Dear design office,

I buy for a national civil protection agency. Our district teams look for missing people and check flood banks from the air, and we are putting a folding hexacopter frame out to tender: 1,000 a year, bare. The teams fit their own motors, electronics and battery. Spares must interchange between all deliveries, and a team must be able to change a broken arm with hand tools.

Rotors sit on an 850 mm circle, with their axes leaning 5° inward, as our flight settings expect. Propellers go up to 16 inch. Each motor weighs about 200 g and gives up to 25 N. Its base takes M3 screws at 16, 19 or 25 mm spacing, and its three 3 mm leads must run inside the arm. All-up mass is about 6 kg; the bare frame may weigh 1.5 kg.

Folded, the bare frame must go into a crate of 520 x 500 x 420 mm inside. One person in thin gloves should have it ready in two minutes without tools. A raised arm must lock by itself and have no free play.

It lands on rough, wet ground and must stand on a 20° slope without tipping. The landing gear must bear 490 N.

A camera gimbal of up to 1 kg hangs at the nose and needs 280 mm of free height below its mounting. Some gimbals clip to two 10 mm tubes 70 mm apart; others bolt to a flat face with M2.5 screws on a square of 20 to 50 mm. We trim the balance by moving the gimbal at least 25 mm fore and aft by hand.

Flight controllers have square hole patterns from 30.5 to 45 mm. Our battery tray stands on four M3 posts, 108 x 86 mm apart.

Regards,
Procurement, Air Support

---

**What the loads come to**

Six rotors on an 850 mm circle stand 425 mm apart. A 16 inch propeller sweeps 406 mm, so the circle leaves under 20 mm between discs and the arms must hold their places well. Full thrust is 25 N per arm; hover at 6 kg is 9.8 N. The 490 N on the landing gear is 490 / (6 x 9.81) = 8.3 times the weight, so I treat it as the hard landing and apply the same 8.3 g to whatever hangs on the frame.

**Which way the arms fold**

The gimbal's 280 mm already forces a tall frame, so there is empty height beside the legs. Folding the arms flat alongside the body doesn't fit: a side arm reaches 359 mm from its pivot, and with the skids' 231 mm on the other side that makes 590 mm, against a 520 mm crate. Folding up nearly doubles the height. So the arms fold down. The four corner arms go to 95° below level. The two side arms stop at 73°, where the tip of the motor plate lies on the skid's foam. The folded frame measures 463 mm over the skid caps, 450 mm over the foam and 376 mm to the top screw heads.

The side pivots sit 103.5 mm from the centre and the corner pivots 141.5 mm, just outside the plates' rim. The corner tubes are therefore 38 mm shorter than the side tubes (303 and 341 mm), and all six joints are the same.

**The body**

A side arm at full thrust brings 25 x 0.323 = 8.1 N m to its pivot. Into a single 3 mm plate, over the 27 mm width of a joint, that is 8,070 / (27 x 9 / 6) = 200 MPa at every full throttle, and a springy arm. Two plates 30 mm apart take it as a push and a pull of about 270 N in their own planes, a few MPa. They also leave a space for wiring.

Carbon sheet would be the lightest material, but our shop doesn't stock it. Phenolic laminate is too weak here, because the legs bend the bottom plate hard. I use 7075-T6, 1.5 mm on top and 3 mm below. The top plate is cut by laser. The bottom one is routed, since it also gets four pockets 1.8 mm deep, away from the legs and arms. Both have diagonal slots for the flight controllers, and the bottom plate has the tray's four holes.

**A joint without play**

A spring pin in a hole needs clearance. With 0.1 mm at 11 mm from the pivot, the rotor moves 0.1 x 323 / 11 = 3 mm. So the lock is a wedge. Each joint has two milled 6061 cheeks, with the arm socket's two ears between them. A brass bar lies across slots in the cheeks, and a spring drives it up a 7° jaw on each ear until the socket's collar is tight against the cheeks' noses. Tan 7° is 0.12, less than the friction I expect between brass and anodised aluminium, so load doesn't drive the bar back. It has 2 mm of travel in reserve, which takes up 2 x 0.123 = 0.25 mm of wear. A ramp on the ears pushes the bar aside as the arm rises, so the arm locks itself. The noses are cut at 5°, which sets the rotors' lean.

Thrust presses the collar on the noses and pulls on the pivot pin. I relieve the collar lower down so that it bears about 9.4 mm above the pivot. The pin then carries 8,070 / 9.4 = 860 N, and its bending stress is 430 x 4.7 / 6.05 = 334 MPa. That is too much for brass, so the pin is hardened 42CrMo4 of 4 mm, plated with brass.

Downward loads go to the lock bar. A 200 g motor and the arm's own mass give about 0.77 N m, or 6.4 N m at 8.3 g, which is roughly 600 N on the bar at its short lever.

The spring has 0.6 mm wire, 4 mm mean diameter and 11 coils, so its rate is 70,000 x 0.13 / (8 x 64 x 11) = 1.6 N/mm. It is squeezed 5.1 mm at home and 9.1 mm when pulled: 8 N and 15 N, shared by two red knobs.

**Arms and leads**

The arms are bought carbon tube, 20 x 1 mm. At the socket's mouth the stress is 25 x 285 / 270 = 26 MPa. Strength would allow 16 mm, but that has half the stiffness. Two pairs of moulded clamps hold each motor mount, squeezed between a slotted motor plate and a floor of 1.5 mm phenolic.

The leads drop through a window at the plate's tip into the tube's open end. They leave through a slot in the socket's collar, pass under the pivot between the ears (9 mm of leads in 9.4 mm) and run on between the plates.

**Legs that stand on a slope**

I take the centre of mass at the plates' height, 340 mm up. Upright legs, even at the body's very edge, would tip at about atan(90 / 340) = 15°. Splayed by 24°, the skids stand 431 mm apart and the frame tips sideways at about 32°. The price is bending. If the skids slide freely, each leg takes 122 N at 137 mm from its socket's mouth: 16.8 N m, or 101 MPa in a 16 x 1 mm carbon tube. The socket holds the leg over 17 mm, so the nylon at its mouth sees about 1.5 kN. I estimate 215 MPa in the bottom plate, below half its yield.

**The gimbal**

Two 10 mm tubes 70 mm apart serve the clip-on gimbals directly. For the others a slotted plate hangs on the same rails from four hangers. Four more of the same hangers carry the rails under the body. The body's grommets are squeezed and hold the rails. The carrier's grommets grip only by their stretch, so a hand can slide the plate 30 mm. Plugs in the rails' ends stop it from coming off, but they are soft and only pushed in, and a falling camera could hurt someone. So a safety cord ties the gimbal itself to the bottom plate. It comes loose in the box, because its far end belongs on the team's gimbal: 600 mm of 3 mm polyamide cord that holds at least 1.5 kN, with a piece of hose against the plate's edges. It goes round the 6 mm strip between the centre hole and the window ahead of it, and the manual has it tied just slack with the gimbal fully forward. The gimbal is then 150 mm ahead of the strip, or 120 mm when slid back, so it can drop at most sqrt(150² - 120²) = 90 mm, which is 0.9 J for 1 kg. Caught over only 5 mm, that peaks at 2 x 0.9 / 0.005 = 360 N; a knot may halve the cord's strength, to 750 N.

**Making and building**

At 1,000 frames the nylon pieces come in thousands (24 clamp halves, eight hangers, four leg sockets and four tees per frame), which pays for small moulds. Dies for the aluminium pieces would not pay, so the cheeks are milled from bar and the sockets turned and milled.

Leg sockets and hangers go on the bottom plate first, while both its faces are free. Then come the joints, the top plate, the arms, the skids, the rails and the carrier. To change an arm, a team disconnects the motor's leads, loosens two pinch screws and draws the tube out.

**Check against the brief**

- Rotor circle 850 mm, 5° lean: met; 847 mm at the motor faces because of the lean. 16 inch propellers would have about 17 mm between them at that height, and a little less on top of the motors.
- Motor bases, controllers, tray, both sorts of gimbal: met. The leads have a way inside the arm, but they must pass the collar's 8.4 mm slot staggered and have only 0.4 mm to spare under the pivot; folding with them in place is to be tested.
- 25 N thrust: met by calculation for tube, centre plates and pivot pin (hardened, it yields near 900 MPa). Bending and fatigue of the slotted motor plate aren't shown and must be worked out before release.
- Frame mass 1.5 kg: met. I budgeted 1,210 g; the pieces add up to about 1,320 g, because the centre plates are alloy.
- Crate: met for the bare frame. Folded side arms turn their motor faces outward, so with motors fitted it may need a wider crate.
- Two minutes, gloves, self-locking, no play: the lock is laid out for it; to be tested.
- 20° slope: met, about 32° sideways and atan((199 - 27) / 340) = 27° towards a loaded nose, with the foam's end at 199 mm and 27 mm of shift from the gimbal.
- 490 N: the legs hold by calculation, as carbon tube bears several times 101 MPa. With the load on the foam's outer ends, the skids see 122 x 119 / 58 = 250 MPa, which their supplier must confirm. The plate's 215 MPa is only an estimate; its 1.2 mm pocket floors are still to be calculated. The nylon leg sockets are the weak spot: their 2 mm walls need a sum for the 1.5 kN; to be tested.
- Gimbal: 314 mm free height and 30 mm of travel, both met. The 1 kg is met in flight, but the laminate plate has little reserve in an 8 g landing. Its bending across the slots has to be calculated, and the 1.5 mm increased if that fails; to be tested.
- Wet ground: aluminium is anodised, spring and anchor are stainless, and so are all screws, nuts and pivot washers, because blackened steel would rust. Stainless is softer, but the screws that are pulled hardest, at the leg sockets, see 122 x 146 / (2 x 27) = 330 N, about 100 MPa, and A2-70 yields at 450 MPa. The pivot pins are steel under a brass plating that folding can wear; to be tested.
- Hand tools: met, with two pinch screws per arm. Spares: one joint serves all six arms, and there are two tube lengths. Interchange between deliveries isn't shown until the fits have tolerances, above all the bought tube in its 20.1 mm seat.
- 1,000 a year: the processes chosen suit it, but the machine hours for milling 12,000 cheeks and 6,000 sockets are yet to be worked out.

design.py (build123d, millimetres) builds the pieces and their assembly, and ends with product, the parts list, where each made piece names the folder of its shop programs. Its other words: bodies: what moves as one, the first standing still; joins: how the copies of a body hold; joints: a tree, each at 0 in the pose drawn; holds_by: the pair that keeps a setting, or hand, or load; stops: copies that meet at the end of a range; springs: their two ends; order: each copy with the way it comes from, and how far; show: about six seconds of the product at work; carries: the load of its use; yearly: how many are made in a year; spec: the ratings, loads, sizes and flows of such a product; tools: tool points with their payload. Part 1 of 2:

FILE: design.py
"""Folding hexacopter frame, as it is sold: no motors and no electrics. The battery tray is an extra; the bottom plate has its holes.
The gimbal's safety cord comes loose in the box and isn't drawn.

The nose points to -x."""
from math import acos, atan2, cos, degrees, pi, radians, sin, sqrt, tan

from build123d import *


CARBON_DENSITY = 1.5  # g/cm3; arms, legs, skids and rails are stock roll-wrapped carbon tube, sold cut to length
PLATE_ALLOY = "aluminium 7075-T6"  # the centre plates: as stiff and as strong as carbon sheet, which the shop doesn't stock
LAMINATE = "phenolic laminate"
NYLON = "PA6-GF30"
ALLOY = "aluminium 6061-T6"
DRAFT = 1

# Screws, nuts and inserts; every screw without a locknut goes in with thread locker
M2, M25, M3 = 2, 2.5, 3
PITCH = {M2: 0.4, M25: 0.45, M3: 0.5}
CLEAR = {M2: 2.2, M25: 2.7, M3: 3.2}
NUT_FLATS = {M2: 4, M25: 5, M3: 5.5}
NUT_HIGH = {M2: 1.6, M25: 2, M3: 2.4}
LOCKNUT_HIGH = {M2: 2.2, M25: 2.75, M3: 4}
NUT_PLAY = 0.1
INSERT_HOLE, INSERT_LONG = 3.5, 4  # the catalogue's hole for a heat-set M2.5 insert; its knurl is larger and melts into the wall

# Body
PLATE_LONG, PLATE_WIDE = 245, 180
SIDE_BOW, END_BOW, PLATE_CORNER = 505, 315, 25  # radii of the rim
TOP_T, BOTTOM_T, PLATE_GAP = 1.5, 3, 30
BELLY_Z = 339
DECK_Z = BELLY_Z + BOTTOM_T
ROOF_Z = DECK_Z + PLATE_GAP
SLOT_W, WINDOW_R = 3, 1.5

# Openings that both centre plates have
CENTRE_HOLE = 18
BOARD_SLOT = (15.25, 22.5)  # diagonal slots for flight controller patterns of 30.5 to 45 square
GABLE_APEX, GABLE_EAVES, GABLE_HALF = 15, 31, 15.5
GABLE_BACK = {-1: 47, 1: 42}
LOCK_WINDOW_X, LOCK_WINDOW = -31, (19, 13)
ARROW_TIP, ARROW_BARB, ARROW_TAIL, ARROW_SHAFT = -111, (-105, 7), -95, 4.5

# Openings of the top plate; a slot is given by its two ends and its width
BAY_HALF, BAY_Y, BAY_CHAMFER = 12, (24, 50.5), 7
TOP_SLOTS_ACROSS = {-81.5: 45, -73.5: 50, -65.5: 54.5, -57.5: 51, 87: 28.5, 95: 33, 103: 37.5, 111: 42}  # x: half length
TOP_SLOTS = [((-34.5, 25), (-34.5, 44.5), 4.5), ((-109.5, 25), (-109.5, 44.5), 5), ((19, 40), (85, 40), 3), ((19, 46.5), (81, 46.5), 3)]
STRAP_X, STRAP_ROWS, STRAP_WINDOW = (19, 45), (54, 60.75, 67.5), (74, 81)
MAST_AT, MAST_HOLE, MAST_SLOT, MAST_SLOT_W = (61.5, 67), 13, (12, 20), 4  # four seats for a satellite aerial's mast
TOP_HOLES = [(43, 28, 4), (-43, 28, 4), (-118, 15, 2.7), (-88, 15, 2.7)]

# Openings of the bottom plate
BOTTOM_SLOTS = [((52, 15), (112, 15), 3.5), ((52, 26), (112, 26), 3.5), ((-52, 15), (-104, 15), 3.5),
                ((-52, 26), (-72, 26), 3.5), ((-28, 50), (28, 50), 4)]  # their inner ends
BOTTOM_NOSE_SLOT, BOTTOM_TAIL_WINDOW = (-52, -90, 4), (52, 103, 11)
LEAD_WINDOW_AT, LEAD_WINDOW, LEG_WINDOW = (29, 71), (18, 20), 15
TRAY_POSTS = (108, 86)
BELLY_POCKETS = {(83.5, 0): (67, 46), (-85.5, 0): (63, 46), (0, 32): (96, 26), (0, -32): (96, 26)}  # centre: size
POCKET_DEEP, POCKET_R = 1.8, 4  # underneath, clear of the legs' and arms' loads, they save what the alloy weighs more

# Folding joint; x runs outward from the pivot, z up
BEARINGS = (30, 90, 150, 210, 270, 330)
SIDE_PIVOT_R, CORNER_PIVOT_R, PIVOT_UP = 103.5, 141.5, 12.5
RIM_X = PLATE_WIDE / 2 - SIDE_PIVOT_R
DIHEDRAL = 5
HANGING_ARM, HANGING_FOLD = 330, 76
CHEEK_T, CHEEK_Y, CHEEK_EDGE = 5, 11, 0.4
CHEEK_IN, CHEEK_OUT = CHEEK_Y - CHEEK_T / 2, CHEEK_Y + CHEEK_T / 2
CHEEK_TOP = PLATE_GAP - PIVOT_UP
CHEEK_BACK, CHEEK_FRONT, CHEEK_WAIST, FOOT_HIGH = -46.5, -14.5, -39, 8.5
NOSE_X, NOSE_TOP, NOSE_UNDER, NOSE_DIP, NOSE_STEP = 5.5, 15, 5, 14, (-5.5, -3.5)
CHEEK_SCREW_X, CHEEK_TAP, CHEEK_DRILL = (-43, -18.5), 5.8, 6.7  # depths
CHEEK_WINDOW, CHEEK_TAIL = (-35.5, -21.5, -7.5, 1), (-13.5, -1.5)
SPARE_HOLE, SPARE_R = 3, 8
PIVOT_D, PIVOT_PLAY, PIVOT_HEAD, PIVOT_FLOAT = 4, 0.05, (5.5, 1), 0.1
PIVOT_LONG = 2 * CHEEK_OUT + PIVOT_FLOAT
PIVOT_TAP = (3.7, 4.4)  # depths of thread and drill: the hole ends inside the cheek
WASHER, WASHER_ROOM = (4.3, 9, 0.5), 0.6  # a wave washer M4 presses on each ear; their friction holds a folded arm

# Lock: a spring drives a bar up a wedge on each ear of the socket, until the arm is tight against its stop
BAR_X, BAR_Z, BAR_D, BAR_PLAY = -11, 6.5, 5, 0.2
BAR_TAP = (4.7, 5.4)  # depths of thread and drill for the knobs' screws
TRACK_W, TRACK_PLAY, TRACK_ENDS = 4, 0.1, (-26.5, -4.5)
LOCK_STROKE = 4  # the track narrows there and stops the bar
TAKE_UP = 2  # the bar can run on so far before its nut stops it; on the wedge that takes up 0.25 of play and wear
BAR_HALF = CHEEK_OUT + BAR_PLAY
WEDGE, JAW_TIP, JAW_BACK, RAMP_END = 7, -13, -6, -2  # the wedge locks itself
ANCHOR_X, ANCHOR_D, SPIGOT_D, SPIGOT_PLAY, SPIGOT_LONG = -30.5, 5, 3, 0.05, 4.5
GUIDE_LONG = 30  # its nut is run up tight under its head, and its tip stays inside the bar, set with thread locker
GUIDE_X = ANCHOR_X - ANCHOR_D / 2 - TAKE_UP - LOCKNUT_HIGH[M3]
SPRING_OD, SPRING_WIRE, SPRING_COILS, SPRING_FREE = 4.6, 0.6, 11, 20  # free length
SPRING_SEAT, GUIDE_LEAD_IN = 5, 4  # countersinks in bar and anchor
SPRING_X = ANCHOR_X + (ANCHOR_D - SPRING_SEAT + SPRING_OD) / 2
SPRING_LONG = BAR_X - (BAR_D - SPRING_SEAT + SPRING_OD) / 2 - SPRING_X
KNOB_D, KNOB_LONG, KNOB_FOOT_D, KNOB_WAIST, KNOB_BORE, KNOB_FLOOR = 9, 9, 8, (6.4, 2.9), 5.5, 2.5
KNOB_GROOVE_R, PIN_CHAMFER = 2, 0.3

# Arm socket; x runs along the arm from the pivot
ARM_D, TUBE_WALL, AXIS_UP = 20, 1, 3
SEAT_PLAY, MOULDED_PLAY, LEAD_IN = 0.1, 0.15, 0.6  # before the clamps are tightened
COLLAR_D, COLLAR_END, BARREL_D, SOCKET_END, SEAT_X = 25, 9, 22.5, 37.5, 9.5
COLLAR_EDGE, MOUTH_EDGE = 0.6, 0.4
EAR_OUT, EAR_GAP, EAR_TOP, EAR_UNDER, EAR_BLANK = CHEEK_IN - WASHER_ROOM, 9.4, 12.5, 5.5, -13
STOP_RELIEF, STOP_RELIEF_Z, STOP_RELIEF_R = 0.3, (-2, 8), 3  # the collar bears on the cheeks only above this, far from the pivot
LEAD_SLOT, LEAD_EDGE = (ARM_D - 2 * TUBE_WALL, 8.4), 0.3  # three 3 mm motor leads pass under the pivot, inside the fold and clear of the lock
LUG_LONG, LUG_W, LUG_R, LUG_FILLET = 11, 8, 17, 1.5
PINCH_X, PINCH_DOWN = (29.25, 34.75), 14.2
SLIT_W, SLIT_X, SLIT_SAW = 1, 26, 32  # the saw's centre stops at SLIT_X
SLIT_DOWN = SLIT_SAW / 2 + 8
FLANK_SLOT = (12.5, 31.5)

# Arm tubes and motor mounts; x runs along the arm from the rotor axis
SIDE_TUBE = 341
CORNER_TUBE = SIDE_TUBE - (CORNER_PIVOT_R - SIDE_PIVOT_R)
CLAMP_X, CLAMP_Y, CLAMP_T, CLAMP_W, CLAMP_HIGH, CLAMP_GAP = 25, 13, 5.6, 32, 13, 0.8
CLAMP_POCKET_Y, CLAMP_POCKET = 8, (2.2, 4, 3.5)  # cored under the plate
MOUNT_T, MOUNT_BULGE, MOUNT_HEEL, MOUNT_TIP, MOUNT_BOW = 1.5, 42, 28, 33, 3
MOTOR_HOLE, MOTOR_SLOT_W, MOTOR_PATTERN = 10, 3.2, (19, 25)  # M3 motor bases of 16, 19 and 25 spacing
TIP_WINDOW, TIP_RIM = (28.5, 19), 2.2
FLOOR_HOLES, FLOOR_SLOT, FLOOR_BOW = {-13.5: 11, 0: 7, 13.5: 11}, (29, 12), 2

# Landing gear
LEG_D, LEG_X, LEG_Y, SPLAY = 16, 64, 69, 24
SKID_D, SKID_LONG = 10, 460
FOAM_D, FOAM_LONG, FOAM_X, FOAM_GROOVES, FOAM_PITCH, FOAM_GROOVE = 19, 96, 151, 4, 20, (4, 1.3)
FOAM_STRETCH, CAP_STRETCH = 1, 0.5  # soft pieces are this much smaller than their tube
CAP_D, CAP_LONG, CAP_END, CAP_ROUND, CAP_TAPER = 12, 21, 1.5, 3, 0.1
SKID_Z = FOAM_D / 2
SKID_Y = LEG_Y + (BELLY_Z - SKID_Z) * tan(radians(SPLAY))
LEG_SPAN = (BELLY_Z - SKID_Z) / cos(radians(SPLAY))
FLANGE_Y, FLANGE_SCREWS = -4, (26, 27)  # bolted through the bottom plate
FLANGE, FLANGE_T, FLANGE_R, FLANGE_DRAFT, FLANGE_WAIST = (33, 34), 4.5, 3.5, 0.6, (26, 15)  # the waist clears a cheek's screw
FLANGE_GRIP = FLANGE_T - FLANGE_SCREWS[0] / 2 * tan(radians(FLANGE_DRAFT))
FENCE_W = 2  # a rib beside each row of nuts keeps them from turning
HUB_R, HUB_SEAT, HUB_MOUTH, HUB_HOLLOW = (12.3, 11), 5.5, 22.5, 13  # an octagon, from flange to mouth
HUB_RIB_W, HUB_RIB_HALF = 3, 12.7
HUB_SLIT, HUB_EAR_W, HUB_EAR_R, HUB_PINCH = (1.2, 11), 9, 4, (14, 18.5)
TEE_HALF, TEE_TUBE_D, TEE_BEAD, TEE_STEM_D, TEE_SEAT, TEE_TOP, TEE_SLIT = 16, 13, (13.8, 2.5), 19.5, 11.5, 26, 1
TEE_RIM = (20.5, 3)
TEE_EAR, TEE_EAR_R, TEE_EAR_HALF, TEE_WEB_Z, TEE_GRIP, TEE_HEAD_SEAT = (11.75, 22.5), 3.3, 4.6, 8, 3.6, 4.2
TEE_POCKET = (10, 4, 4.5)  # two cores under the leg's end: spacing, size, depth
LEG_LONG = round(LEG_SPAN - HUB_SEAT - TEE_SEAT, 1)

# Payload rails, for gimbals that hang on 10 mm tubes
RAIL_D, RAIL_LONG, RAIL_Y, RAIL_DROP, RAIL_END = 10, 330, 35, 11, 119
RAIL_Z = BELLY_Z - RAIL_DROP
HANGER_X = (116, -80)  # the front pair
HANGER_T, HANGER_BASE, HANGER_R, HANGER_SCREWS, HANGER_HOLE_DEEP = 6, 19.5, 8.5, 13, 5.5
HANGER_POCKET = (2.4, 5.5, 2.8)  # cored in the base
HANGER_EYE, HANGER_SPARE_HOLE, GROMMET_LIP = 12.5, 3, 1
GROMMET = (9.8, HANGER_EYE)  # bore and waist as sold; under the body it is squeezed between rail and eye, and holds the rail
CARRIER_GROMMET = (9.5, 12)  # the rail swells it to fill the eye; it grips by its stretch alone, so that a hand slides the carrier
PLUG_HEAD, PLUG_ROUND = (13, 2.2), 1.8  # wider than the eye: the plugs keep the rails in the hangers and the carrier on the rails
PLUG_STEM, PLUG_WALL = (8.3, 10), 1.3
GIMBAL_X, GIMBAL, GIMBAL_T, GIMBAL_HANGER_X, GIMBAL_CORNER = -162, (100, 92), 1.5, 46, 3
GIMBAL_RAYS = {0: (8.5, 45), 22.5: (17, 48.5), 45: (8.5, 55), 67.5: (17, 42), 90: (8.5, 39)}  # angle: from, to

SIDES = (-1, 1)
ON_BASE = (Align.CENTER, Align.CENTER, Align.MIN)
FROM_TOP = (Align.CENTER, Align.CENTER, Align.MAX)


# Where things stand
def on_side(bearing):
    return bearing % 180 == 90


def joint_plan(bearing):
    return Rot(0, 0, bearing) * Pos(SIDE_PIVOT_R if on_side(bearing) else CORNER_PIVOT_R, 0, 0)


def joint_at(bearing):
    return Pos(0, 0, DECK_Z + PIVOT_UP) * joint_plan(bearing)


def fold_of(bearing):
    return HANGING_FOLD if bearing == HANGING_ARM else 0


def arm_at(bearing):
    return joint_at(bearing) * Rot(0, fold_of(bearing) - DIHEDRAL, 0)


def run_on(bearing):
    """With no wedge under it, the bar of a folded arm runs on to its nut."""
    return TAKE_UP if fold_of(bearing) else 0


def lock_at(bearing):
    return joint_at(bearing) * Pos(run_on(bearing), 0, BAR_Z)


def mount_at(bearing):
    tube = SIDE_TUBE if on_side(bearing) else CORNER_TUBE
    return arm_at(bearing) * Pos(SEAT_X + tube - CLAMP_X - CLAMP_T / 2, 0, AXIS_UP)


def hub_at(end, side):
    return Pos(end * LEG_X, side * LEG_Y, BELLY_Z) * Rot(0, 0, 90 - 90 * side)


def leg_at(end, side):
    return hub_at(end, side) * Rot(SPLAY, 0, 0)


def tee_at(end, side):
    return leg_at(end, side) * Pos(0, 0, -LEG_SPAN)


def grid(long, wide, y=0):
    return [(a * long / 2, y + b * wide / 2) for a in SIDES for b in SIDES]


LEGS = [(end, side) for side in SIDES for end in SIDES]
CHEEK_SCREWS = [(x, side * CHEEK_Y) for side in SIDES for x in CHEEK_SCREW_X]
CLAMP_SCREWS = grid(2 * CLAMP_X, 2 * CLAMP_Y)
HUB_SCREWS = grid(*FLANGE_SCREWS, FLANGE_Y)
TEE_EARS = [(side * TEE_EAR[0], TEE_EAR[1]) for side in SIDES]
BODY_HANGERS = [Pos(x, side * RAIL_Y, BELLY_Z) for x in HANGER_X for side in SIDES]
GIMBAL_HANGERS = [Pos(GIMBAL_X + x, y, RAIL_Z - RAIL_DROP) * Rot(180, 0, 0) for x, y in grid(2 * GIMBAL_HANGER_X, 2 * RAIL_Y)]
HANGERS = BODY_HANGERS + GIMBAL_HANGERS


# Sketches that several pieces share
def slot(start, end, wide):
    """A round-ended slot, from tip to tip."""
    start, end = Vector(start), Vector(end)
    with BuildSketch(mode=Mode.PRIVATE) as sketch:
        with Locations((start + end) / 2):
            SlotOverall((end - start).length, wide, rotation=degrees(atan2(end.Y - start.Y, end.X - start.X)))
    return sketch.sketch


def ray(angle, start, end, wide):
    """A slot that points away from the origin."""
    way = Vector(cos(radians(angle)), sin(radians(angle)))
    return slot(way * start, way * end, wide)


def window(corners):
    with BuildSketch(mode=Mode.PRIVATE) as sketch:
        Polygon(corners, align=None)
        fillet(sketch.vertices(), WINDOW_R)
    return sketch.sketch


def centre_plate():
    """Rim, joint screw holes, lock windows and middle windows of both centre plates."""
    with BuildSketch(mode=Mode.PRIVATE) as sketch:
        Rectangle(PLATE_LONG + 10, PLATE_WIDE + 10)
        for side in SIDES:
            with Locations((0, side * (PLATE_WIDE / 2 - SIDE_BOW))):
                Circle(SIDE_BOW, mode=Mode.INTERSECT)
            with Locations(Pos(side * (PLATE_LONG / 2 - END_BOW), 0) * Rot(0, 0, 90)):
                Circle(END_BOW, mode=Mode.INTERSECT)
        with Locations([joint_plan(b) * Pos(RIM_X, 0) for b in BEARINGS if not on_side(b)]):
            Rectangle(20, 60, align=(Align.MIN, Align.CENTER), mode=Mode.SUBTRACT)
        fillet(sketch.vertices(), PLATE_CORNER)
        with Locations([joint_plan(b) for b in BEARINGS]):
            with Locations(CHEEK_SCREWS):
                Circle(CLEAR[M25] / 2, mode=Mode.SUBTRACT)
            with Locations((LOCK_WINDOW_X, 0)):
                RectangleRounded(*LOCK_WINDOW, 2, mode=Mode.SUBTRACT)
        Circle(CENTRE_HOLE / 2, mode=Mode.SUBTRACT)
        for angle in range(45, 360, 90):
            add(ray(angle, BOARD_SLOT[0] * sqrt(2) - SLOT_W / 2, BOARD_SLOT[1] * sqrt(2) + SLOT_W / 2, SLOT_W), mode=Mode.SUBTRACT)
        for side in SIDES:
            gable = [(GABLE_APEX, 0), (GABLE_EAVES, -GABLE_HALF), (GABLE_BACK[side], -GABLE_HALF), (GABLE_BACK[side], GABLE_HALF), (GABLE_EAVES, GABLE_HALF)]
            add(window([(side * x, side * y) for x, y in gable]), mode=Mode.SUBTRACT)
        add(arrow(), mode=Mode.SUBTRACT)
    return sketch.sketch


def arrow():
    """Points to the nose."""
    with BuildSketch(mode=Mode.PRIVATE) as sketch:
        add(slot((ARROW_TIP + 1, 0), (ARROW_TAIL, 0), ARROW_SHAFT))
        for side in SIDES:
            with Locations(((ARROW_TIP + ARROW_BARB[0]) / 2, side * ARROW_BARB[1] / 2)):
                barb = Vector(ARROW_BARB[0] - ARROW_TIP, side * ARROW_BARB[1])
                SlotCenterToCenter(barb.length, SLOT_W, rotation=side * degrees(acos(barb.X / barb.length)))
    return sketch.sketch


def bowed_strip(back, front, bow_back, bow_front):
    """A mount plate's strip, with bowed ends."""
    half = CLAMP_W / 2
    with BuildSketch(mode=Mode.PRIVATE) as sketch:
        with BuildLine():
            Line((-back, -half), (front, -half))
            ThreePointArc((front, -half), (front + bow_front, 0), (front, half))
            Line((front, half), (-back, half))
            ThreePointArc((-back, half), (-back - bow_back, 0), (-back, -half))
        make_face()
        fillet(sketch.vertices(), WINDOW_R)
        with Locations(CLAMP_SCREWS):
            Circle(CLEAR[M3] / 2, mode=Mode.SUBTRACT)
    return sketch.sketch


def drilled(across, deep):
    """A hole down from z = 0, with the drill's point."""
    with BuildPart(mode=Mode.PRIVATE) as part:
        with BuildSketch(Plane.XZ):
            Polygon((0, 0), (0, -deep - 0.3 * across), (across / 2, -deep), (across / 2, 0), align=None)
        revolve(axis=Axis.Z)
    return part.part


def countersink(across):
    """A 90 degree cone down from z = 0."""
    with BuildPart(mode=Mode.PRIVATE) as part:
        with BuildSketch(Plane.XZ):
            Polygon((0, 1), (0, -across / 2), (across / 2 + 1, 1), align=None)
        revolve(axis=Axis.Z)
    return part.part


def seat(across, deep):
    """The core of a tube's seat, down from its mouth at z = 0, with a lead-in."""
    r = (across + MOULDED_PLAY) / 2
    with BuildPart(mode=Mode.PRIVATE) as part:
        with BuildSketch(Plane.XZ):
            Polygon((0, 2 * across), (0, -deep), (r, -deep), (r, -LEAD_IN), (r + LEAD_IN, 0), (r + LEAD_IN, 2 * across), align=None)
        revolve(axis=Axis.Z)
    return part.part


def tube(outside, long):
    with BuildPart() as part:
        with BuildSketch():
            Circle(outside / 2)
            Circle(outside / 2 - TUBE_WALL, mode=Mode.SUBTRACT)
        extrude(amount=long)
    return part.part


# Body
def make_top_plate():
    with BuildPart() as part:
        with BuildSketch():
            add(centre_plate())
            for x, half in TOP_SLOTS_ACROSS.items():
                add(slot((x, -half), (x, half), SLOT_W), mode=Mode.SUBTRACT)
            bay = [(BAY_HALF - BAY_CHAMFER, BAY_Y[0]), (BAY_HALF, BAY_Y[0] + BAY_CHAMFER), (BAY_HALF, BAY_Y[1])]
            bay += [(-x, y) for x, y in reversed(bay)]
            for side in SIDES:
                add(window([(side * x, side * y) for x, y in bay]), mode=Mode.SUBTRACT)
                for (x0, y0), (x1, y1), wide in TOP_SLOTS:
                    add(slot((x0, side * y0), (x1, side * y1), wide), mode=Mode.SUBTRACT)
                for x, y, across in TOP_HOLES:
                    with Locations((x, side * y)):
                        Circle(across / 2, mode=Mode.SUBTRACT)
            for end, side in LEGS:
                for y in STRAP_ROWS:
                    add(slot((end * STRAP_X[0], side * y), (end * STRAP_X[1], side * y), SLOT_W), mode=Mode.SUBTRACT)
                with Locations((end * sum(STRAP_X) / 2, side * sum(STRAP_WINDOW) / 2)):
                    RectangleRounded(STRAP_X[1] - STRAP_X[0], STRAP_WINDOW[1] - STRAP_WINDOW[0], WINDOW_R, mode=Mode.SUBTRACT)
                with Locations((end * MAST_AT[0], side * MAST_AT[1])):
                    Circle(MAST_HOLE / 2, mode=Mode.SUBTRACT)
                    with PolarLocations(sum(MAST_SLOT) / 2, 4, start_angle=45):
                        SlotOverall(MAST_SLOT[1] - MAST_SLOT[0], MAST_SLOT_W, mode=Mode.SUBTRACT)
        extrude(amount=TOP_T)
    return part.part


def belly_pockets():
    with BuildSketch(mode=Mode.PRIVATE) as sketch:
        for centre, size in BELLY_POCKETS.items():
            with Locations(centre):
                RectangleRounded(*size, POCKET_R)
    return sketch.sketch


def make_bottom_plate():
    with BuildPart() as part:
        with BuildSketch():
            add(centre_plate())
            add(slot((BOTTOM_NOSE_SLOT[0], 0), (BOTTOM_NOSE_SLOT[1], 0), BOTTOM_NOSE_SLOT[2]), mode=Mode.SUBTRACT)
            start, stop, wide = BOTTOM_TAIL_WINDOW
            with Locations(((start + stop) / 2, 0)):
                RectangleRounded(stop - start, wide, 2, mode=Mode.SUBTRACT)
            for side in SIDES:
                for (x0, y0), (x1, y1), wide in BOTTOM_SLOTS:
                    add(slot((x0, side * y0), (x1, side * y1), wide), mode=Mode.SUBTRACT)
            for end, side in LEGS:
                with Locations((end * LEAD_WINDOW_AT[0], side * LEAD_WINDOW_AT[1])):
                    RectangleRounded(*LEAD_WINDOW, 2, mode=Mode.SUBTRACT)
                with Locations(Pos(0, 0, -BELLY_Z) * hub_at(end, side)):
                    with Locations((0, FLANGE_Y)):
                        RectangleRounded(LEG_WINDOW, LEG_WINDOW, 3, mode=Mode.SUBTRACT)
                    with Locations(HUB_SCREWS):
                        Circle(CLEAR[M25] / 2, mode=Mode.SUBTRACT)
            with Locations([(x, side * RAIL_Y) for x in HANGER_X for side in SIDES]):
                Circle(HANGER_SPARE_HOLE / 2, mode=Mode.SUBTRACT)
                with GridLocations(0, HANGER_SCREWS, 1, 2):
                    Circle(CLEAR[M25] / 2, mode=Mode.SUBTRACT)
            with Locations(grid(*TRAY_POSTS)):
                Circle(CLEAR[M3] / 2, mode=Mode.SUBTRACT)
        extrude(amount=BOTTOM_T)
        extrude(belly_pockets(), amount=POCKET_DEEP, mode=Mode.SUBTRACT)
    return part.part


# Folding joint
def cheek_outline():
    """The nose leans by the dihedral: the socket's collar bears on it under thrust."""
    def nose(z):
        return NOSE_X / cos(radians(DIHEDRAL)) - z * tan(radians(DIHEDRAL)), z

    corners = {  # corner: radius
        (CHEEK_BACK, -PIVOT_UP): 0.6, (CHEEK_FRONT, -PIVOT_UP): 0.6, (CHEEK_FRONT, -NOSE_UNDER): 2, nose(-NOSE_UNDER): NOSE_UNDER,
        nose(NOSE_TOP): 2, (NOSE_STEP[1], NOSE_TOP): 2, (NOSE_STEP[0], NOSE_DIP): 2, (CHEEK_FRONT, NOSE_DIP): 2.5,
        (CHEEK_FRONT, CHEEK_TOP): 0.6, (CHEEK_BACK, CHEEK_TOP): 0.6, (CHEEK_BACK, CHEEK_TOP - FOOT_HIGH): 0.6,
        (CHEEK_WAIST, CHEEK_TOP - FOOT_HIGH): 2, (CHEEK_WAIST, FOOT_HIGH - PIVOT_UP): 2, (CHEEK_BACK, FOOT_HIGH - PIVOT_UP): 0.6}
    with BuildSketch(mode=Mode.PRIVATE) as sketch:
        Polygon(list(corners), align=None)
        for corner, radius in corners.items():
            fillet(sketch.vertices().sort_by_distance(corner)[0], radius)
        left, right, low, high = CHEEK_WINDOW
        with Locations(((left + right) / 2, (low + high) / 2)):
            RectangleRounded(right - left, high - low, 2, mode=Mode.SUBTRACT)
        add(slot((left + 2, CHEEK_TAIL[1]), CHEEK_TAIL, SLOT_W), mode=Mode.SUBTRACT)
        add(slot((BAR_X - LOCK_STROKE - (TRACK_W - TRACK_PLAY) / 2, BAR_Z), (TRACK_ENDS[1], BAR_Z), TRACK_W), mode=Mode.SUBTRACT)
        add(slot((TRACK_ENDS[0], BAR_Z), (BAR_X, BAR_Z), SLOT_W), mode=Mode.SUBTRACT)
    return sketch.sketch


def make_hinge_cheek():
    with BuildPart() as part:
        with BuildSketch(Plane.XZ):
            add(cheek_outline())
        extrude(amount=CHEEK_T / 2, both=True)
        chamfer([edge for face in part.faces().filter_by(Axis.Y).sort_by(SortBy.AREA)[-2:] for edge in face.edges()], CHEEK_EDGE)
        with BuildSketch(Plane.XZ):
            Circle(PIVOT_D / 2)
            with Locations((ANCHOR_X, BAR_Z)):
                Circle(SPIGOT_D / 2)
            with Locations((0, SPARE_R), (-SPARE_R, 0)):
                Circle(SPARE_HOLE / 2)
        extrude(amount=CHEEK_T, both=True, mode=Mode.SUBTRACT)
        with Locations([Pos(x, 0, z) * Rot(turn, 0, 0) for x in CHEEK_SCREW_X for z, turn in ((CHEEK_TOP, 0), (-PIVOT_UP, 180))]):
            Cylinder(M25 / 2, CHEEK_TAP, align=FROM_TOP, mode=Mode.SUBTRACT)
            add(drilled(M25 - PITCH[M25], CHEEK_DRILL), mode=Mode.SUBTRACT)
    return part.part


def ear_outline():
    """With the arm on its stop, the jaw touches the lock bar and rises ahead of it as a wedge; the ramp pushes the bar back as the arm comes up."""
    def on_wedge(x):
        z = BAR_Z - BAR_D / 2 / cos(radians(WEDGE)) + (x - BAR_X) * tan(radians(WEDGE))
        return tuple(Vector(x, z).rotate(Axis.Z, -DIHEDRAL))[:2]

    tip, throat = on_wedge(JAW_TIP), on_wedge(JAW_BACK)
    with BuildSketch(mode=Mode.PRIVATE) as sketch:
        with BuildLine():
            Polyline(tip, throat, (throat[0], EAR_TOP), (NOSE_X, EAR_TOP), (NOSE_X, -EAR_UNDER), (RAMP_END, -EAR_UNDER))
            TangentArc((RAMP_END, -EAR_UNDER), tip, tangent=(-1, 0))
        make_face()
        for corner, radius in ((tip, 0.5), (throat, 2.6), ((throat[0], EAR_TOP), 2)):
            fillet(sketch.vertices().sort_by_distance(corner)[0], radius)
    return sketch.sketch


def lug_outline():
    """Barrel and clamping lug, seen from the mouth."""
    with BuildSketch(mode=Mode.PRIVATE) as sketch:
        Rectangle(LUG_W, LUG_R, align=(Align.CENTER, Align.MAX))
        Circle(LUG_R, mode=Mode.INTERSECT)
        Circle(BARREL_D / 2)
        fillet(sketch.vertices().filter_by(lambda v: -BARREL_D / 2 < v.Y < -1 and abs(abs(v.X) - LUG_W / 2) < 0.01), LUG_FILLET)
    return sketch.sketch


def lead_slot(wider=0):
    """The way of the motor leads through the collar, seen along the arm."""
    long, wide = LEAD_SLOT
    return slot((0, AXIS_UP - long / 2 - wider), (0, AXIS_UP + long / 2 + wider), wide + 2 * wider)


def make_arm_socket():
    axis = Axis((0, 0, AXIS_UP), (1, 0, 0))
    seat_r = (ARM_D + SEAT_PLAY) / 2  # takes a 20 mm carbon tube
    with BuildPart() as part:
        with BuildSketch(Plane.XY.offset(AXIS_UP)):
            Polygon((NOSE_X, 0), (SOCKET_END - LUG_LONG, 0), (SOCKET_END - LUG_LONG, BARREL_D / 2), (COLLAR_END, BARREL_D / 2),
                    (COLLAR_END, COLLAR_D / 2 - COLLAR_EDGE), (COLLAR_END - COLLAR_EDGE, COLLAR_D / 2), (NOSE_X, COLLAR_D / 2), align=None)
        revolve(axis=axis)
        with BuildSketch(Plane.YZ.offset(SOCKET_END - LUG_LONG)):
            with Locations((0, AXIS_UP)):
                add(lug_outline())
        extrude(amount=LUG_LONG)
        with BuildSketch(Plane.XZ.offset(EAR_GAP / 2), Plane.XZ.offset(-EAR_OUT)):
            add(ear_outline())
        extrude(amount=EAR_OUT - EAR_GAP / 2, dir=(0, -1, 0))
        with BuildSketch(Plane.XY.offset(AXIS_UP)):
            Polygon((SEAT_X, 0), (SOCKET_END, 0), (SOCKET_END, seat_r + MOUTH_EDGE), (SOCKET_END - MOUTH_EDGE, seat_r), (SEAT_X, seat_r), align=None)
        revolve(axis=axis, mode=Mode.SUBTRACT)
        back = Plane.YZ.offset(NOSE_X)
        with BuildSketch(back):
            add(lead_slot())
        extrude(amount=SEAT_X - NOSE_X, mode=Mode.SUBTRACT)
        with BuildSketch(back):
            add(lead_slot(LEAD_EDGE))
        extrude(amount=LEAD_EDGE, taper=45, mode=Mode.SUBTRACT)
        with BuildSketch(back):
            low, high = STOP_RELIEF_Z
            with Locations([(side * (EAR_OUT + COLLAR_D / 2), (low + high) / 2) for side in SIDES]):
                RectangleRounded(COLLAR_D, high - low, STOP_RELIEF_R)
        extrude(amount=STOP_RELIEF, mode=Mode.SUBTRACT)
        with BuildSketch(Plane.XZ):
            Circle(PIVOT_D / 2)
            add(slot((FLANK_SLOT[0], AXIS_UP), (FLANK_SLOT[1], AXIS_UP), SLOT_W))
        extrude(amount=COLLAR_D, both=True, mode=Mode.SUBTRACT)
        with BuildSketch(Plane.XZ):
            add(slot((SLIT_X - SLIT_SAW / 2, AXIS_UP - SLIT_DOWN), (SOCKET_END + SLIT_SAW, AXIS_UP - SLIT_DOWN), SLIT_SAW))
        extrude(amount=SLIT_W / 2, both=True, mode=Mode.SUBTRACT)
        for hole, way in ((CLEAR[M25], 1), (M25, -1)):
            with BuildSketch(Plane.XZ):
                with Locations([(x, AXIS_UP - PINCH_DOWN) for x in PINCH_X]):
                    Circle(hole / 2)
            extrude(amount=way * LUG_W, mode=Mode.SUBTRACT)
    return part.part


def tapped_end(place, thread, drill):
    """A blind M2.5 hole in the end of a pin."""
    with BuildPart(mode=Mode.PRIVATE) as hole:
        with Locations(place):
            Cylinder(M25 / 2, thread, align=FROM_TOP)
            add(drilled(M25 - PITCH[M25], drill))
    return hole.part


def make_pivot_pin():
    """Hardened steel, plated with brass: full thrust loads it with 860 N. It is a little longer than the joint is wide, so that its screw seats on its end."""
    long, r, (head_d, head_t), c = PIVOT_LONG, (PIVOT_D - PIVOT_PLAY) / 2, PIVOT_HEAD, PIN_CHAMFER
    with BuildPart() as part:
        with BuildSketch(Plane.XZ):
            Polygon((0, -head_t), (head_d / 2 - c, -head_t), (head_d / 2, c - head_t), (head_d / 2, 0), (r, 0), (r, long - c), (r - c, long), (0, long), align=None)
        revolve(axis=Axis.Z)
        add(tapped_end(Pos(0, 0, long), *PIVOT_TAP), mode=Mode.SUBTRACT)
    return part.part


def shouldered_pin(body_d, body_half, end_d, half):
    c = PIN_CHAMFER
    side = [(0, half), (end_d / 2 - c, half), (end_d / 2, half - c), (end_d / 2, body_half), (body_d / 2, body_half)]
    with BuildPart(mode=Mode.PRIVATE) as part:
        with BuildSketch(Plane.XZ):
            Polygon([(r, -z) for r, z in side] + side[::-1], align=None)
        revolve(axis=Axis.Z)
    return part.part


def make_lock_bar():
    with BuildPart() as part:
        add(shouldered_pin(BAR_D, CHEEK_IN - BAR_PLAY, TRACK_W - TRACK_PLAY, BAR_HALF))
        for turn in (0, 180):
            add(tapped_end(Rot(turn, 0, 0) * Pos(0, 0, BAR_HALF), *BAR_TAP), mode=Mode.SUBTRACT)
        Cylinder(M3 / 2, 2 * BAR_D, rotation=(0, 90, 0), mode=Mode.SUBTRACT)
        with Locations(Rot(0, -90, 0) * Pos(0, 0, BAR_D / 2)):
            add(countersink(SPRING_SEAT), mode=Mode.SUBTRACT)
    return part.part


def make_spring_anchor():
    """Spaces the cheeks, seats the spring and guides the lock's screw."""
    with BuildPart() as part:
        add(shouldered_pin(ANCHOR_D, CHEEK_IN, SPIGOT_D - SPIGOT_PLAY, CHEEK_IN + SPIGOT_LONG))
        Cylinder(CLEAR[M3] / 2, 2 * ANCHOR_D, rotation=(0, 90, 0), mode=Mode.SUBTRACT)
        for turn, across in ((90, SPRING_SEAT), (-90, GUIDE_LEAD_IN)):
            with Locations(Rot(0, turn, 0) * Pos(0, 0, ANCHOR_D / 2)):
                add(countersink(across), mode=Mode.SUBTRACT)
    return part.part


def make_lock_knob():
    foot_d, (waist_d, waist_z), c = KNOB_FOOT_D, KNOB_WAIST, PIN_CHAMFER
    with BuildPart() as part:
        with BuildSketch(Plane.XZ):
            Polygon((CLEAR[M25] / 2, 0), (foot_d / 2, 0), (foot_d / 2, waist_z), (KNOB_D / 2, waist_z), (KNOB_D / 2, KNOB_LONG - c), (KNOB_D / 2 - c, KNOB_LONG),
                    (KNOB_BORE / 2, KNOB_LONG), (KNOB_BORE / 2, KNOB_FLOOR), (CLEAR[M25] / 2, KNOB_FLOOR), align=None)
            with Locations((waist_d / 2 + KNOB_GROOVE_R, waist_z)):
                Circle(KNOB_GROOVE_R, mode=Mode.SUBTRACT)
        revolve(axis=Axis.Z)
    return part.part


def make_lock_spring():
    with BuildPart() as part:
        Cylinder(SPRING_OD / 2, SPRING_LONG, align=ON_BASE)
        Cylinder(SPRING_OD / 2 - SPRING_WIRE, SPRING_LONG, align=ON_BASE, mode=Mode.SUBTRACT)
    return part.part


# Arms
def make_side_arm_tube():
    return tube(ARM_D, SIDE_TUBE)


def make_corner_arm_tube():
    return tube(ARM_D, CORNER_TUBE)


def clamp_pins():
    """The screw holes, which widen to the split face."""
    with BuildPart(mode=Mode.PRIVATE) as part:
        with GridLocations(0, 2 * CLAMP_Y, 1, 2):
            Cone(CLEAR[M3] / 2 + CLAMP_HIGH * tan(radians(0.6 * DRAFT)), CLEAR[M3] / 2, CLAMP_HIGH, align=ON_BASE)
    return part.part


def make_tube_clamp():
    """One half, on the tube's axis; two and a pair of screws grip the tube."""
    with BuildPart() as part:
        with BuildSketch(Plane.XY.offset(CLAMP_GAP / 2)):
            RectangleRounded(CLAMP_T, CLAMP_W, 1.5)
        extrude(amount=CLAMP_HIGH - CLAMP_GAP / 2, taper=DRAFT)
        Cylinder(ARM_D / 2, 2 * CLAMP_T, rotation=(0, 90, 0), mode=Mode.SUBTRACT)
        with BuildSketch(Plane.XY.offset(CLAMP_HIGH)):
            with GridLocations(0, 2 * CLAMP_POCKET_Y, 1, 2):
                RectangleRounded(*CLAMP_POCKET[:2], 0.6)
        extrude(amount=-CLAMP_POCKET[2], taper=DRAFT, mode=Mode.SUBTRACT)
        add(clamp_pins(), mode=Mode.SUBTRACT)
    return part.part


def make_motor_plate():
    near, far = (spacing / 2 for spacing in MOTOR_PATTERN)
    with BuildPart() as part:
        with BuildSketch() as sketch:
            add(bowed_strip(MOUNT_HEEL, MOUNT_TIP, MOUNT_BOW, MOUNT_BOW))
            Circle(MOUNT_BULGE / 2)
            fillet(sketch.vertices().filter_by(lambda v: abs(v.X) < MOUNT_BULGE / 2 and abs(abs(v.Y) - CLAMP_W / 2) < 0.01), 5)
            Circle(MOTOR_HOLE / 2, mode=Mode.SUBTRACT)
            for angle in range(0, 360, 45):
                add(ray(angle, 0 if angle % 90 else near - MOTOR_SLOT_W / 2, far + MOTOR_SLOT_W / 2, MOTOR_SLOT_W), mode=Mode.SUBTRACT)
            x, half, crown = TIP_WINDOW[0], TIP_WINDOW[1] / 2, MOUNT_TIP + MOUNT_BOW - TIP_RIM
            with BuildSketch(mode=Mode.SUBTRACT) as tip:
                with BuildLine():
                    Polyline((crown - 1, half), (x, half), (x, -half), (crown - 1, -half))
                    ThreePointArc((crown - 1, -half), (crown, 0), (crown - 1, half))
                make_face()
                fillet(tip.vertices(), WINDOW_R)
        extrude(amount=MOUNT_T)
    return part.part


def make_mount_floor():
    with BuildPart() as part:
        with BuildSketch():
            add(bowed_strip(MOUNT_HEEL, MOUNT_HEEL, FLOOR_BOW, FLOOR_BOW))
            for x, across in FLOOR_HOLES.items():
                with Locations((x, 0)):
                    Circle(across / 2, mode=Mode.SUBTRACT)
            with GridLocations(0, 2 * FLOOR_SLOT[1], 1, 2):
                SlotOverall(FLOOR_SLOT[0], SLOT_W, mode=Mode.SUBTRACT)
        extrude(amount=MOUNT_T)
    return part.part


# Landing gear
LEG_PLANE = Plane.XY.rotated((SPLAY, 0, 0))  # its z runs up the leg
HUB_PINCH_AT = LEG_PLANE.location * Pos(0, -HUB_PINCH[0], -HUB_PINCH[1])


def hub_bore():
    """The seat of the 16 mm leg and the slit, as one core."""
    with BuildPart(mode=Mode.PRIVATE) as part:
        with Locations(LEG_PLANE.location * Pos(0, 0, -HUB_MOUTH) * Rot(180, 0, 0)):
            add(seat(LEG_D, HUB_MOUTH - HUB_SEAT))
        with BuildSketch(LEG_PLANE.offset(HUB_SLIT[1] - HUB_MOUTH)):
            Rectangle(HUB_SLIT[0], HUB_PINCH[0] + 2 * HUB_EAR_R, align=(Align.CENTER, Align.MAX))
        extrude(amount=-2 * HUB_MOUTH)
    return part.part


def hub_hollow():
    """Over the leg's end; the ledge that is left carries the leg."""
    with BuildPart(mode=Mode.PRIVATE) as part:
        with BuildSketch(LEG_PLANE.offset(-HUB_SEAT)):
            Circle(HUB_HOLLOW / 2)
        extrude(amount=2 * HUB_SEAT, taper=-DRAFT)
    return part.part


def leg_socket_moulding():
    with BuildPart(mode=Mode.PRIVATE) as part:
        with BuildSketch(Plane.YZ):
            with Locations((FLANGE_Y, 0)):
                Rectangle(FLANGE[1], 2 * FLANGE_T)
                with GridLocations(FLANGE_SCREWS[1] - NUT_FLATS[M25] - FENCE_W, 0, 2, 1):
                    Rectangle(FENCE_W, 2 * (FLANGE_T + NUT_HIGH[M25]))
        extrude(amount=FLANGE[0] / 2, both=True, taper=FLANGE_DRAFT)
        with BuildSketch(Plane.XY.offset(-2 * FLANGE_T)):
            with Locations((0, FLANGE_Y)):
                RectangleRounded(FLANGE[0], FLANGE[1] + 0.2, FLANGE_R)
            x, half = (size / 2 for size in FLANGE_WAIST)
            for end in SIDES:
                with Locations(Pos(0, FLANGE_Y) * Rot(0, 0, 90 - 90 * end)):
                    Polygon((x, -half), (x + half, -2 * half), (x + half, 2 * half), (x, half), align=None, mode=Mode.SUBTRACT)
        extrude(amount=2 * FLANGE_T, mode=Mode.INTERSECT)
        for radius, along in zip(HUB_R, (HUB_SEAT, -HUB_MOUTH)):
            with BuildSketch(LEG_PLANE.offset(along)):
                RegularPolygon(radius, 8)
        loft()
        with BuildSketch(Plane(origin=(0, 0, 0), x_dir=LEG_PLANE.z_dir, z_dir=(1, 0, 0))):
            add(slot((0.5 - HUB_MOUTH, 0), (HUB_RIB_W, 0), HUB_RIB_W))
        extrude(amount=HUB_RIB_HALF, both=True, taper=DRAFT)
        pinch = Plane(HUB_PINCH_AT.position, x_dir=LEG_PLANE.y_dir, z_dir=(1, 0, 0))
        with BuildSketch(pinch):
            SlotCenterPoint((HUB_EAR_R / 2, 0), (0, 0), 2 * HUB_EAR_R - 0.4)
        extrude(amount=HUB_EAR_W / 2, both=True, taper=DRAFT)
        split(bisect_by=Plane.XY, keep=Keep.BOTTOM)
        add(hub_bore(), mode=Mode.SUBTRACT)
        add(hub_hollow(), mode=Mode.SUBTRACT)
        with BuildSketch(pinch):
            Circle(CLEAR[M25] / 2)
        extrude(amount=HUB_EAR_W, both=True, mode=Mode.SUBTRACT)
        with BuildSketch(pinch.offset(HUB_EAR_W / 2 - 1)):
            RegularPolygon((NUT_FLATS[M25] + NUT_PLAY) / 2, 6, major_radius=False)
        extrude(amount=3, mode=Mode.SUBTRACT)
    return part.part


def make_leg_socket():
    with BuildPart() as part:
        add(leg_socket_moulding())
        with Locations(HUB_SCREWS):
            Cylinder(CLEAR[M25] / 2, FLANGE_T, align=FROM_TOP, mode=Mode.SUBTRACT)
    return part.part


def make_leg():
    return tube(LEG_D, LEG_LONG)


def tee_bore():
    """The seat of the leg, and the slit that runs from there down to the skid."""
    with BuildPart(mode=Mode.PRIVATE) as part:
        with Locations((0, 0, TEE_TOP + 0.2)):
            add(seat(LEG_D, TEE_TOP + 0.2 - TEE_SEAT))
        with BuildSketch():
            Rectangle(2 * TEE_HALF + 4, TEE_SLIT)
        extrude(amount=TEE_SEAT + 2 * TEE_TOP, taper=-0.6 * DRAFT)
        with BuildSketch(Plane.XY.offset(TEE_SEAT)):
            with GridLocations(TEE_POCKET[0], 0, 2, 1):
                Circle(TEE_POCKET[1] / 2)
        extrude(amount=-TEE_POCKET[2], taper=DRAFT)
    return part.part


def tee_pin(end):
    """One half of the skid's seat."""
    return Rot(0, 90 * end, 0) * Pos(0, 0, TEE_HALF - 0.2) * seat(SKID_D, TEE_HALF - 0.2)

def make_tee():
    """The ear screws close it on the leg, the web screw on the skid; hexagon pockets hold their nuts."""
    bead_r, bead_x = TEE_BEAD[0] / 2, TEE_HALF - TEE_BEAD[1]
    rim_r, rim_z = TEE_RIM[0] / 2, TEE_TOP - TEE_RIM[1]
    with BuildPart() as part:
        with BuildSketch():
            end = [(TEE_HALF, 0), (TEE_HALF - 0.4, bead_r), (bead_x, bead_r), (bead_x - 0.5, TEE_TUBE_D / 2)]
            Polygon(end + [(-x, r) for x, r in reversed(end)], align=None)
        revolve(axis=Axis.X)
        with BuildSketch(Plane.XZ):
            Polygon((0, 0), (TEE_TUBE_D / 2 - 0.2, 0), (TEE_STEM_D / 2, TEE_SEAT - 2), (TEE_STEM_D / 2, rim_z - 0.5), (rim_r, rim_z), (rim_r, TEE_TOP),
                    (0, TEE_TOP + 0.5), align=None)
        revolve(axis=Axis.Z)
        with BuildSketch(Plane.XZ):
            with Locations((0, TEE_EAR[1])):
                SlotCenterToCenter(2 * TEE_EAR[0], 2 * TEE_EAR_R)
        extrude(amount=TEE_EAR_HALF, both=True, taper=DRAFT)
        add([tee_bore(), *(tee_pin(end) for end in SIDES)], mode=Mode.SUBTRACT)
        with BuildSketch(Plane.XZ):
            with Locations(*TEE_EARS, (0, TEE_WEB_Z)):
                Circle(CLEAR[M2] / 2)
        extrude(amount=TEE_EAR_HALF, both=True, mode=Mode.SUBTRACT)
        with BuildSketch(Plane.XZ.offset(TEE_GRIP)):
            with Locations(TEE_EARS):
                RegularPolygon((NUT_FLATS[M2] + NUT_PLAY) / 2, 6, major_radius=False, rotation=30)
            with Locations((0, TEE_WEB_Z)):
                RegularPolygon((NUT_FLATS[M2] + NUT_PLAY) / 2, 6, major_radius=False)
        extrude(amount=TEE_STEM_D / 2, taper=-DRAFT, mode=Mode.SUBTRACT)
        with BuildSketch(Plane.XZ.offset(-TEE_GRIP)):
            with Locations(*TEE_EARS, (0, TEE_WEB_Z)):
                Circle(TEE_HEAD_SEAT / 2)
        extrude(amount=-TEE_STEM_D / 2, taper=-DRAFT, mode=Mode.SUBTRACT)
    return part.part


def make_skid():
    return tube(SKID_D, SKID_LONG)


def make_foam_sleeve():
    wide, deep = FOAM_GROOVE
    groove_r = (wide ** 2 / 4 + deep ** 2) / (2 * deep)
    with BuildPart() as part:
        with BuildSketch(Plane.XZ) as section:
            with Locations(((SKID_D - FOAM_STRETCH) / 2, 0)):
                Rectangle((FOAM_D - SKID_D + FOAM_STRETCH) / 2, FOAM_LONG, align=(Align.MIN, Align.CENTER))
            fillet(section.vertices().group_by(Axis.X)[-1], 1.2)
            with Locations((FOAM_D / 2 - deep + groove_r, 0)), GridLocations(0, FOAM_PITCH, 1, FOAM_GROOVES):
                Circle(groove_r, mode=Mode.SUBTRACT)
        revolve(axis=Axis.Z)
    return part.part


def make_skid_cap():
    """The skid ends at z = 0."""
    bore_r, mouth = (SKID_D - CAP_STRETCH) / 2, CAP_END - CAP_LONG
    with BuildPart() as part:
        with BuildSketch(Plane.XZ) as section:
            Polygon((0, 0), (bore_r, 0), (bore_r + CAP_TAPER, mouth + 2 * LEAD_IN), (SKID_D / 2 + CAP_TAPER, mouth), (CAP_D / 2 + CAP_TAPER, mouth),
                    (CAP_D / 2 - CAP_TAPER, CAP_END), (0, CAP_END), align=None)
            fillet(section.vertices().sort_by_distance((CAP_D / 2, CAP_END))[0], CAP_ROUND)
        revolve(axis=Axis.Z)
    return part.part


# Payload carrier
def make_rail():
    return tube(RAIL_D, RAIL_LONG)


def make_rail_plug():
    """The rail ends at z = 0."""
    (head_d, head_t), (stem_d, long) = PLUG_HEAD, PLUG_STEM
    r, hollow = stem_d / 2, stem_d / 2 - PLUG_WALL
    with BuildPart() as part:
        with BuildSketch(Plane.XZ) as section:
            Polygon((0, 0), (hollow - CAP_TAPER, 0), (hollow, -long), (r - LEAD_IN, -long), (r - CAP_TAPER, 2 * LEAD_IN - long), (r, 0),
                    (head_d / 2, 0), (head_d / 2 - CAP_TAPER, head_t), (0, head_t), align=None)
            fillet(section.vertices().sort_by_distance((head_d / 2, head_t))[0], PLUG_ROUND)
        revolve(axis=Axis.Z)
    return part.part


def grommet_body(bore, waist):
    half, lip_r = HANGER_T / 2, waist / 2 + GROMMET_LIP
    side = [(half, bore / 2), (half, lip_r), (half - GROMMET_LIP, lip_r), (half - GROMMET_LIP, waist / 2)]
    with BuildPart(mode=Mode.PRIVATE) as part:
        with BuildSketch():
            Polygon(side + [(-x, r) for x, r in reversed(side)], align=None)
        revolve(axis=Axis.X)
    return part.part


def make_grommet():
    return grommet_body(*GROMMET)


def make_carrier_grommet():
    return grommet_body(*CARRIER_GROMMET)


def hanger_cores():
    with BuildPart(mode=Mode.PRIVATE) as part:
        with GridLocations(0, HANGER_SCREWS, 1, 2):
            Cylinder(INSERT_HOLE / 2, HANGER_HOLE_DEEP, align=FROM_TOP)
        with BuildSketch():
            RectangleRounded(*HANGER_POCKET[:2], 0.6)
        extrude(amount=-HANGER_POCKET[2], taper=DRAFT)
    return part.part


def make_rail_hanger():
    """Its base lies at z = 0, the eye below."""
    with BuildPart() as part:
        with BuildSketch(Plane.YZ):
            with BuildLine():
                eye = CenterArc((0, -RAIL_DROP), HANGER_R, 186, 168)
                Polyline(eye @ 1, (HANGER_BASE / 2, 1), (-HANGER_BASE / 2, 1), eye @ 0)
            make_face()
        extrude(amount=HANGER_T / 2, both=True, taper=DRAFT)
        split(bisect_by=Plane.XY, keep=Keep.BOTTOM)
        with Locations((0, 0, -RAIL_DROP)):
            add(grommet_body(0, HANGER_EYE), mode=Mode.SUBTRACT)
        add(hanger_cores(), mode=Mode.SUBTRACT)
    return part.part


def make_gimbal_plate():
    with BuildPart() as part:
        with BuildSketch():
            RectangleRounded(*GIMBAL, GIMBAL_CORNER)
            for angle, (start, end) in GIMBAL_RAYS.items():
                for turned in {angle, 180 - angle, 180 + angle, (360 - angle) % 360}:
                    add(ray(turned, start, end, SLOT_W), mode=Mode.SUBTRACT)
            with Locations(grid(2 * GIMBAL_HANGER_X, 2 * RAIL_Y)), GridLocations(0, HANGER_SCREWS, 1, 2):
                Circle(CLEAR[M25] / 2, mode=Mode.SUBTRACT)
        extrude(amount=GIMBAL_T)
    return part.part


# Standard parts
def screw(kind, size, long):
    head_d, head_h, key = {("cap", M2): (3.8, 2, 1.5), ("cap", M25): (4.5, 2.5, 2), ("button", M25): (4.7, 1.4, 1.5), ("button", M3): (5.7, 1.65, 2),
                           ("pan", M2): (4, 1.6, 2), ("pan", M25): (5, 2.1, 2.6), ("pan", M3): (5.6, 2.4, 3)}[kind, size]
    with BuildPart() as part:
        Cylinder(head_d / 2, head_h, align=ON_BASE)
        fillet(part.edges().sort_by(Axis.Z)[-1], head_h * {"cap": 0.1, "button": 0.85, "pan": 0.5}[kind])
        Cylinder(size / 2, long, align=FROM_TOP)
        with BuildSketch(Plane.XY.offset(head_h)):
            if kind == "pan":
                Rectangle(key, key / 4)
                Rectangle(key / 4, key)
            else:
                RegularPolygon(key / 2, 6, major_radius=False)
        extrude(amount=-0.55 * head_h, mode=Mode.SUBTRACT)
    return part.part


def locknut(size):
    with BuildPart() as part:
        with BuildSketch():
            RegularPolygon(NUT_FLATS[size] / 2, 6, major_radius=False)
        extrude(amount=NUT_HIGH[size])
        Cylinder(0.47 * NUT_FLATS[size], LOCKNUT_HIGH[size], align=ON_BASE)
        Hole(size / 2)
    return part.part


def ring(bore, outside, high, align):
    with BuildPart() as part:
        Cylinder(outside / 2, high, align=align)
        Hole(bore / 2)
    return part.part


if __name__ == "__main__":
    top_plate, bottom_plate, gimbal_plate = make_top_plate(), make_bottom_plate(), make_gimbal_plate()
    cheek, socket, pivot_pin = make_hinge_cheek(), make_arm_socket(), make_pivot_pin()
    lock_bar, anchor, knob, spring = make_lock_bar(), make_spring_anchor(), make_lock_knob(), make_lock_spring()
    side_tube, corner_tube = make_side_arm_tube(), make_corner_arm_tube()
    clamp, motor_plate, mount_floor = make_tube_clamp(), make_motor_plate(), make_mount_floor()
    leg_socket, leg, tee, skid = make_leg_socket(), make_leg(), make_tee(), make_skid()
    foam, cap, rail, plug = make_foam_sleeve(), make_skid_cap(), make_rail(), make_rail_plug()
    hanger, grommet, carrier_grommet = make_rail_hanger(), make_grommet(), make_carrier_grommet()
    cap_6, cap_8, cap_12, web_screw = screw("cap", M25, 6), screw("cap", M25, 8), screw("cap", M25, 12), screw("cap", M2, 10)
    button_6, button_8, button_12, button_35 = screw("button", M25, 6), screw("button", M25, 8), screw("button", M25, 12), screw("button", M3, 35)
    pivot_screw, guide_screw, ear_screw = screw("pan", M25, 3), screw("pan", M3, GUIDE_LONG), screw("pan", M2, 10)
    locknut_25, locknut_3, tee_nut = locknut(M25), locknut(M3), locknut(M2)
    washer, insert = ring(*WASHER, ON_BASE), ring(M25, INSERT_HOLE, INSERT_LONG, FROM_TOP)

    along_x, flip = Rot(0, 90, 0), Rot(180, 0, 0)
    along_y = {side: Rot(-90 * side, 0, 0) for side in SIDES}
    joints, arms, mounts = [joint_at(b) for b in BEARINGS], [arm_at(b) for b in BEARINGS], [mount_at(b) for b in BEARINGS]
    locks = [lock_at(b) for b in BEARINGS]
    hubs, legs, tees = [hub_at(*at) for at in LEGS], [leg_at(*at) for at in LEGS], [tee_at(*at) for at in LEGS]
    skids = [Pos(0, side * SKID_Y, SKID_Z) for side in SIDES]

    assembly = Compound(children=[
        Pos(0, 0, BELLY_Z) * bottom_plate,  # Bottom plate-1
        Pos(0, 0, ROOF_Z) * top_plate,  # Top plate-1
        *[j * Pos(0, side * CHEEK_Y, 0) * cheek for j in joints for side in SIDES],  # Hinge cheek
        *[j * Pos(x, y, CHEEK_TOP + TOP_T) * cap_6 for j in joints for x, y in CHEEK_SCREWS],  # Top screw
        *[j * Pos(x, y, -PIVOT_UP - BOTTOM_T) * flip * cap_8 for j in joints for x, y in CHEEK_SCREWS],  # Bottom screw
        *[j * Pos(0, -CHEEK_OUT, 0) * along_y[1] * pivot_pin for j in joints],  # Pivot pin
        *[j * Pos(0, PIVOT_LONG - CHEEK_OUT, 0) * along_y[1] * pivot_screw for j in joints],  # Pivot screw
        *[j * Pos(0, side * EAR_OUT, 0) * along_y[side] * washer for j in joints for side in SIDES],  # Pivot washer
        *[j * Pos(ANCHOR_X, 0, BAR_Z) * along_y[1] * anchor for j in joints],  # Spring anchor
        *[j * Pos(SPRING_X, 0, BAR_Z) * along_x * spring for j in joints],  # Lock spring
        *[k * Pos(BAR_X, 0, 0) * along_y[1] * lock_bar for k in locks],  # Lock bar
        *[k * Pos(GUIDE_X, 0, 0) * Rot(0, -90, 0) * guide_screw for k in locks],  # Guide screw
        *[k * Pos(GUIDE_X, 0, 0) * along_x * locknut_3 for k in locks],  # Stop nut
        *[k * Pos(BAR_X, side * BAR_HALF, 0) * along_y[side] * knob for k in locks for side in SIDES],  # Lock knob
        *[k * Pos(BAR_X, side * (BAR_HALF + KNOB_FLOOR), 0) * along_y[side] * cap_6 for k in locks for side in SIDES],  # Knob screw
        *[a * socket for a in arms],  # Arm socket
        *[a * Pos(x, -LUG_W / 2, AXIS_UP - PINCH_DOWN) * along_y[-1] * button_8 for a in arms for x in PINCH_X],  # Pinch screw
        *[arm_at(b) * Pos(SEAT_X, 0, AXIS_UP) * along_x * side_tube for b in BEARINGS if on_side(b)],  # Side arm tube
        *[arm_at(b) * Pos(SEAT_X, 0, AXIS_UP) * along_x * corner_tube for b in BEARINGS if not on_side(b)],  # Corner arm tube
        *[m * Rot(turn, 0, 0) * Pos(end * CLAMP_X, 0, 0) * clamp for m in mounts for turn in (180, 0) for end in SIDES],  # Tube clamp
        *[m * Pos(0, 0, CLAMP_HIGH) * motor_plate for m in mounts],  # Motor plate
        *[m * Pos(0, 0, -CLAMP_HIGH - MOUNT_T) * mount_floor for m in mounts],  # Mount floor
        *[m * Pos(x, y, CLAMP_HIGH + MOUNT_T) * button_35 for m in mounts for x, y in CLAMP_SCREWS],  # Mount screw
        *[m * Pos(x, y, -CLAMP_HIGH - MOUNT_T) * flip * locknut_3 for m in mounts for x, y in CLAMP_SCREWS],  # Mount nut
        *[h * leg_socket for h in hubs],  # Leg socket
        *[h * Pos(x, y, BOTTOM_T) * button_12 for h in hubs for x, y in HUB_SCREWS],  # Socket screw
        *[h * Pos(x, y, -FLANGE_GRIP) * flip * locknut_25 for h in hubs for x, y in HUB_SCREWS],  # Socket nut
        *[h * HUB_PINCH_AT * Pos(-HUB_EAR_W / 2, 0, 0) * Rot(0, -90, 0) * cap_12 for h in hubs],  # Leg screw
        *[h * HUB_PINCH_AT * Pos(HUB_EAR_W / 2 - 1, 0, 0) * along_x * Rot(0, 0, 90) * locknut_25 for h in hubs],  # Leg nut
        *[at * Pos(0, 0, -HUB_SEAT) * flip * leg for at in legs],  # Leg
        *[t * tee for t in tees],  # Tee
        *[t * Pos(x, TEE_GRIP, z) * along_y[1] * ear_screw for t in tees for x, z in TEE_EARS],  # Ear screw
        *[t * Pos(x, -TEE_GRIP, z) * along_y[-1] * Rot(0, 0, 30) * tee_nut for t in tees for x, z in TEE_EARS],  # Ear nut
        *[t * Pos(0, TEE_GRIP, TEE_WEB_Z) * along_y[1] * web_screw for t in tees],  # Web screw
        *[t * Pos(0, -TEE_GRIP, TEE_WEB_Z) * along_y[-1] * tee_nut for t in tees],  # Web nut
        *[s * Pos(-SKID_LONG / 2, 0, 0) * along_x * skid for s in skids],  # Skid
        *[s * Pos(x, 0, 0) * along_x * foam for s in skids for x in (-FOAM_X, 0, FOAM_X)],  # Foam sleeve
        *[s * Pos(end * SKID_LONG / 2, 0, 0) * Rot(0, 90 * end, 0) * cap for s in skids for end in SIDES],  # Skid cap
        *[h * hanger for h in HANGERS],  # Rail hanger
        *[h * Pos(0, 0, -RAIL_DROP) * grommet for h in BODY_HANGERS],  # Grommet
        *[h * Pos(0, 0, -RAIL_DROP) * carrier_grommet for h in GIMBAL_HANGERS],  # Carrier grommet
        *[h * Pos(0, side * HANGER_SCREWS / 2, 0) * insert for h in HANGERS for side in SIDES],  # Hanger insert
        *[h * Pos(0, side * HANGER_SCREWS / 2, BOTTOM_T if h in BODY_HANGERS else GIMBAL_T) * button_6 for h in HANGERS for side in SIDES],  # Hanger screw
        *[Pos(RAIL_END - RAIL_LONG, side * RAIL_Y, RAIL_Z) * along_x * rail for side in SIDES],  # Rail
        *[Pos(RAIL_END - (1 - end) * RAIL_LONG / 2, side * RAIL_Y, RAIL_Z) * Rot(0, 90 * end, 0) * plug for end in SIDES for side in SIDES],  # Rail plug
        Pos(GIMBAL_X, 0, RAIL_Z - RAIL_DROP - GIMBAL_T) * gimbal_plate,  # Gimbal plate-1
    ])


# The product
ARM_NAMES = ("rear right", "right", "front right", "front left", "left", "rear left")
CORNER_FOLD, SIDE_FOLD = 100, 78  # from the stop: to the cheek's underside; to the skid
CARRIER_BACK = HANGER_X[1] - HANGER_T - GIMBAL_X - GIMBAL_HANGER_X
CARBON, BLACK, STAINLESS = "#2c2c2f plastic", "black plastic", "stainless steel"  # blackened screws would rust on wet ground
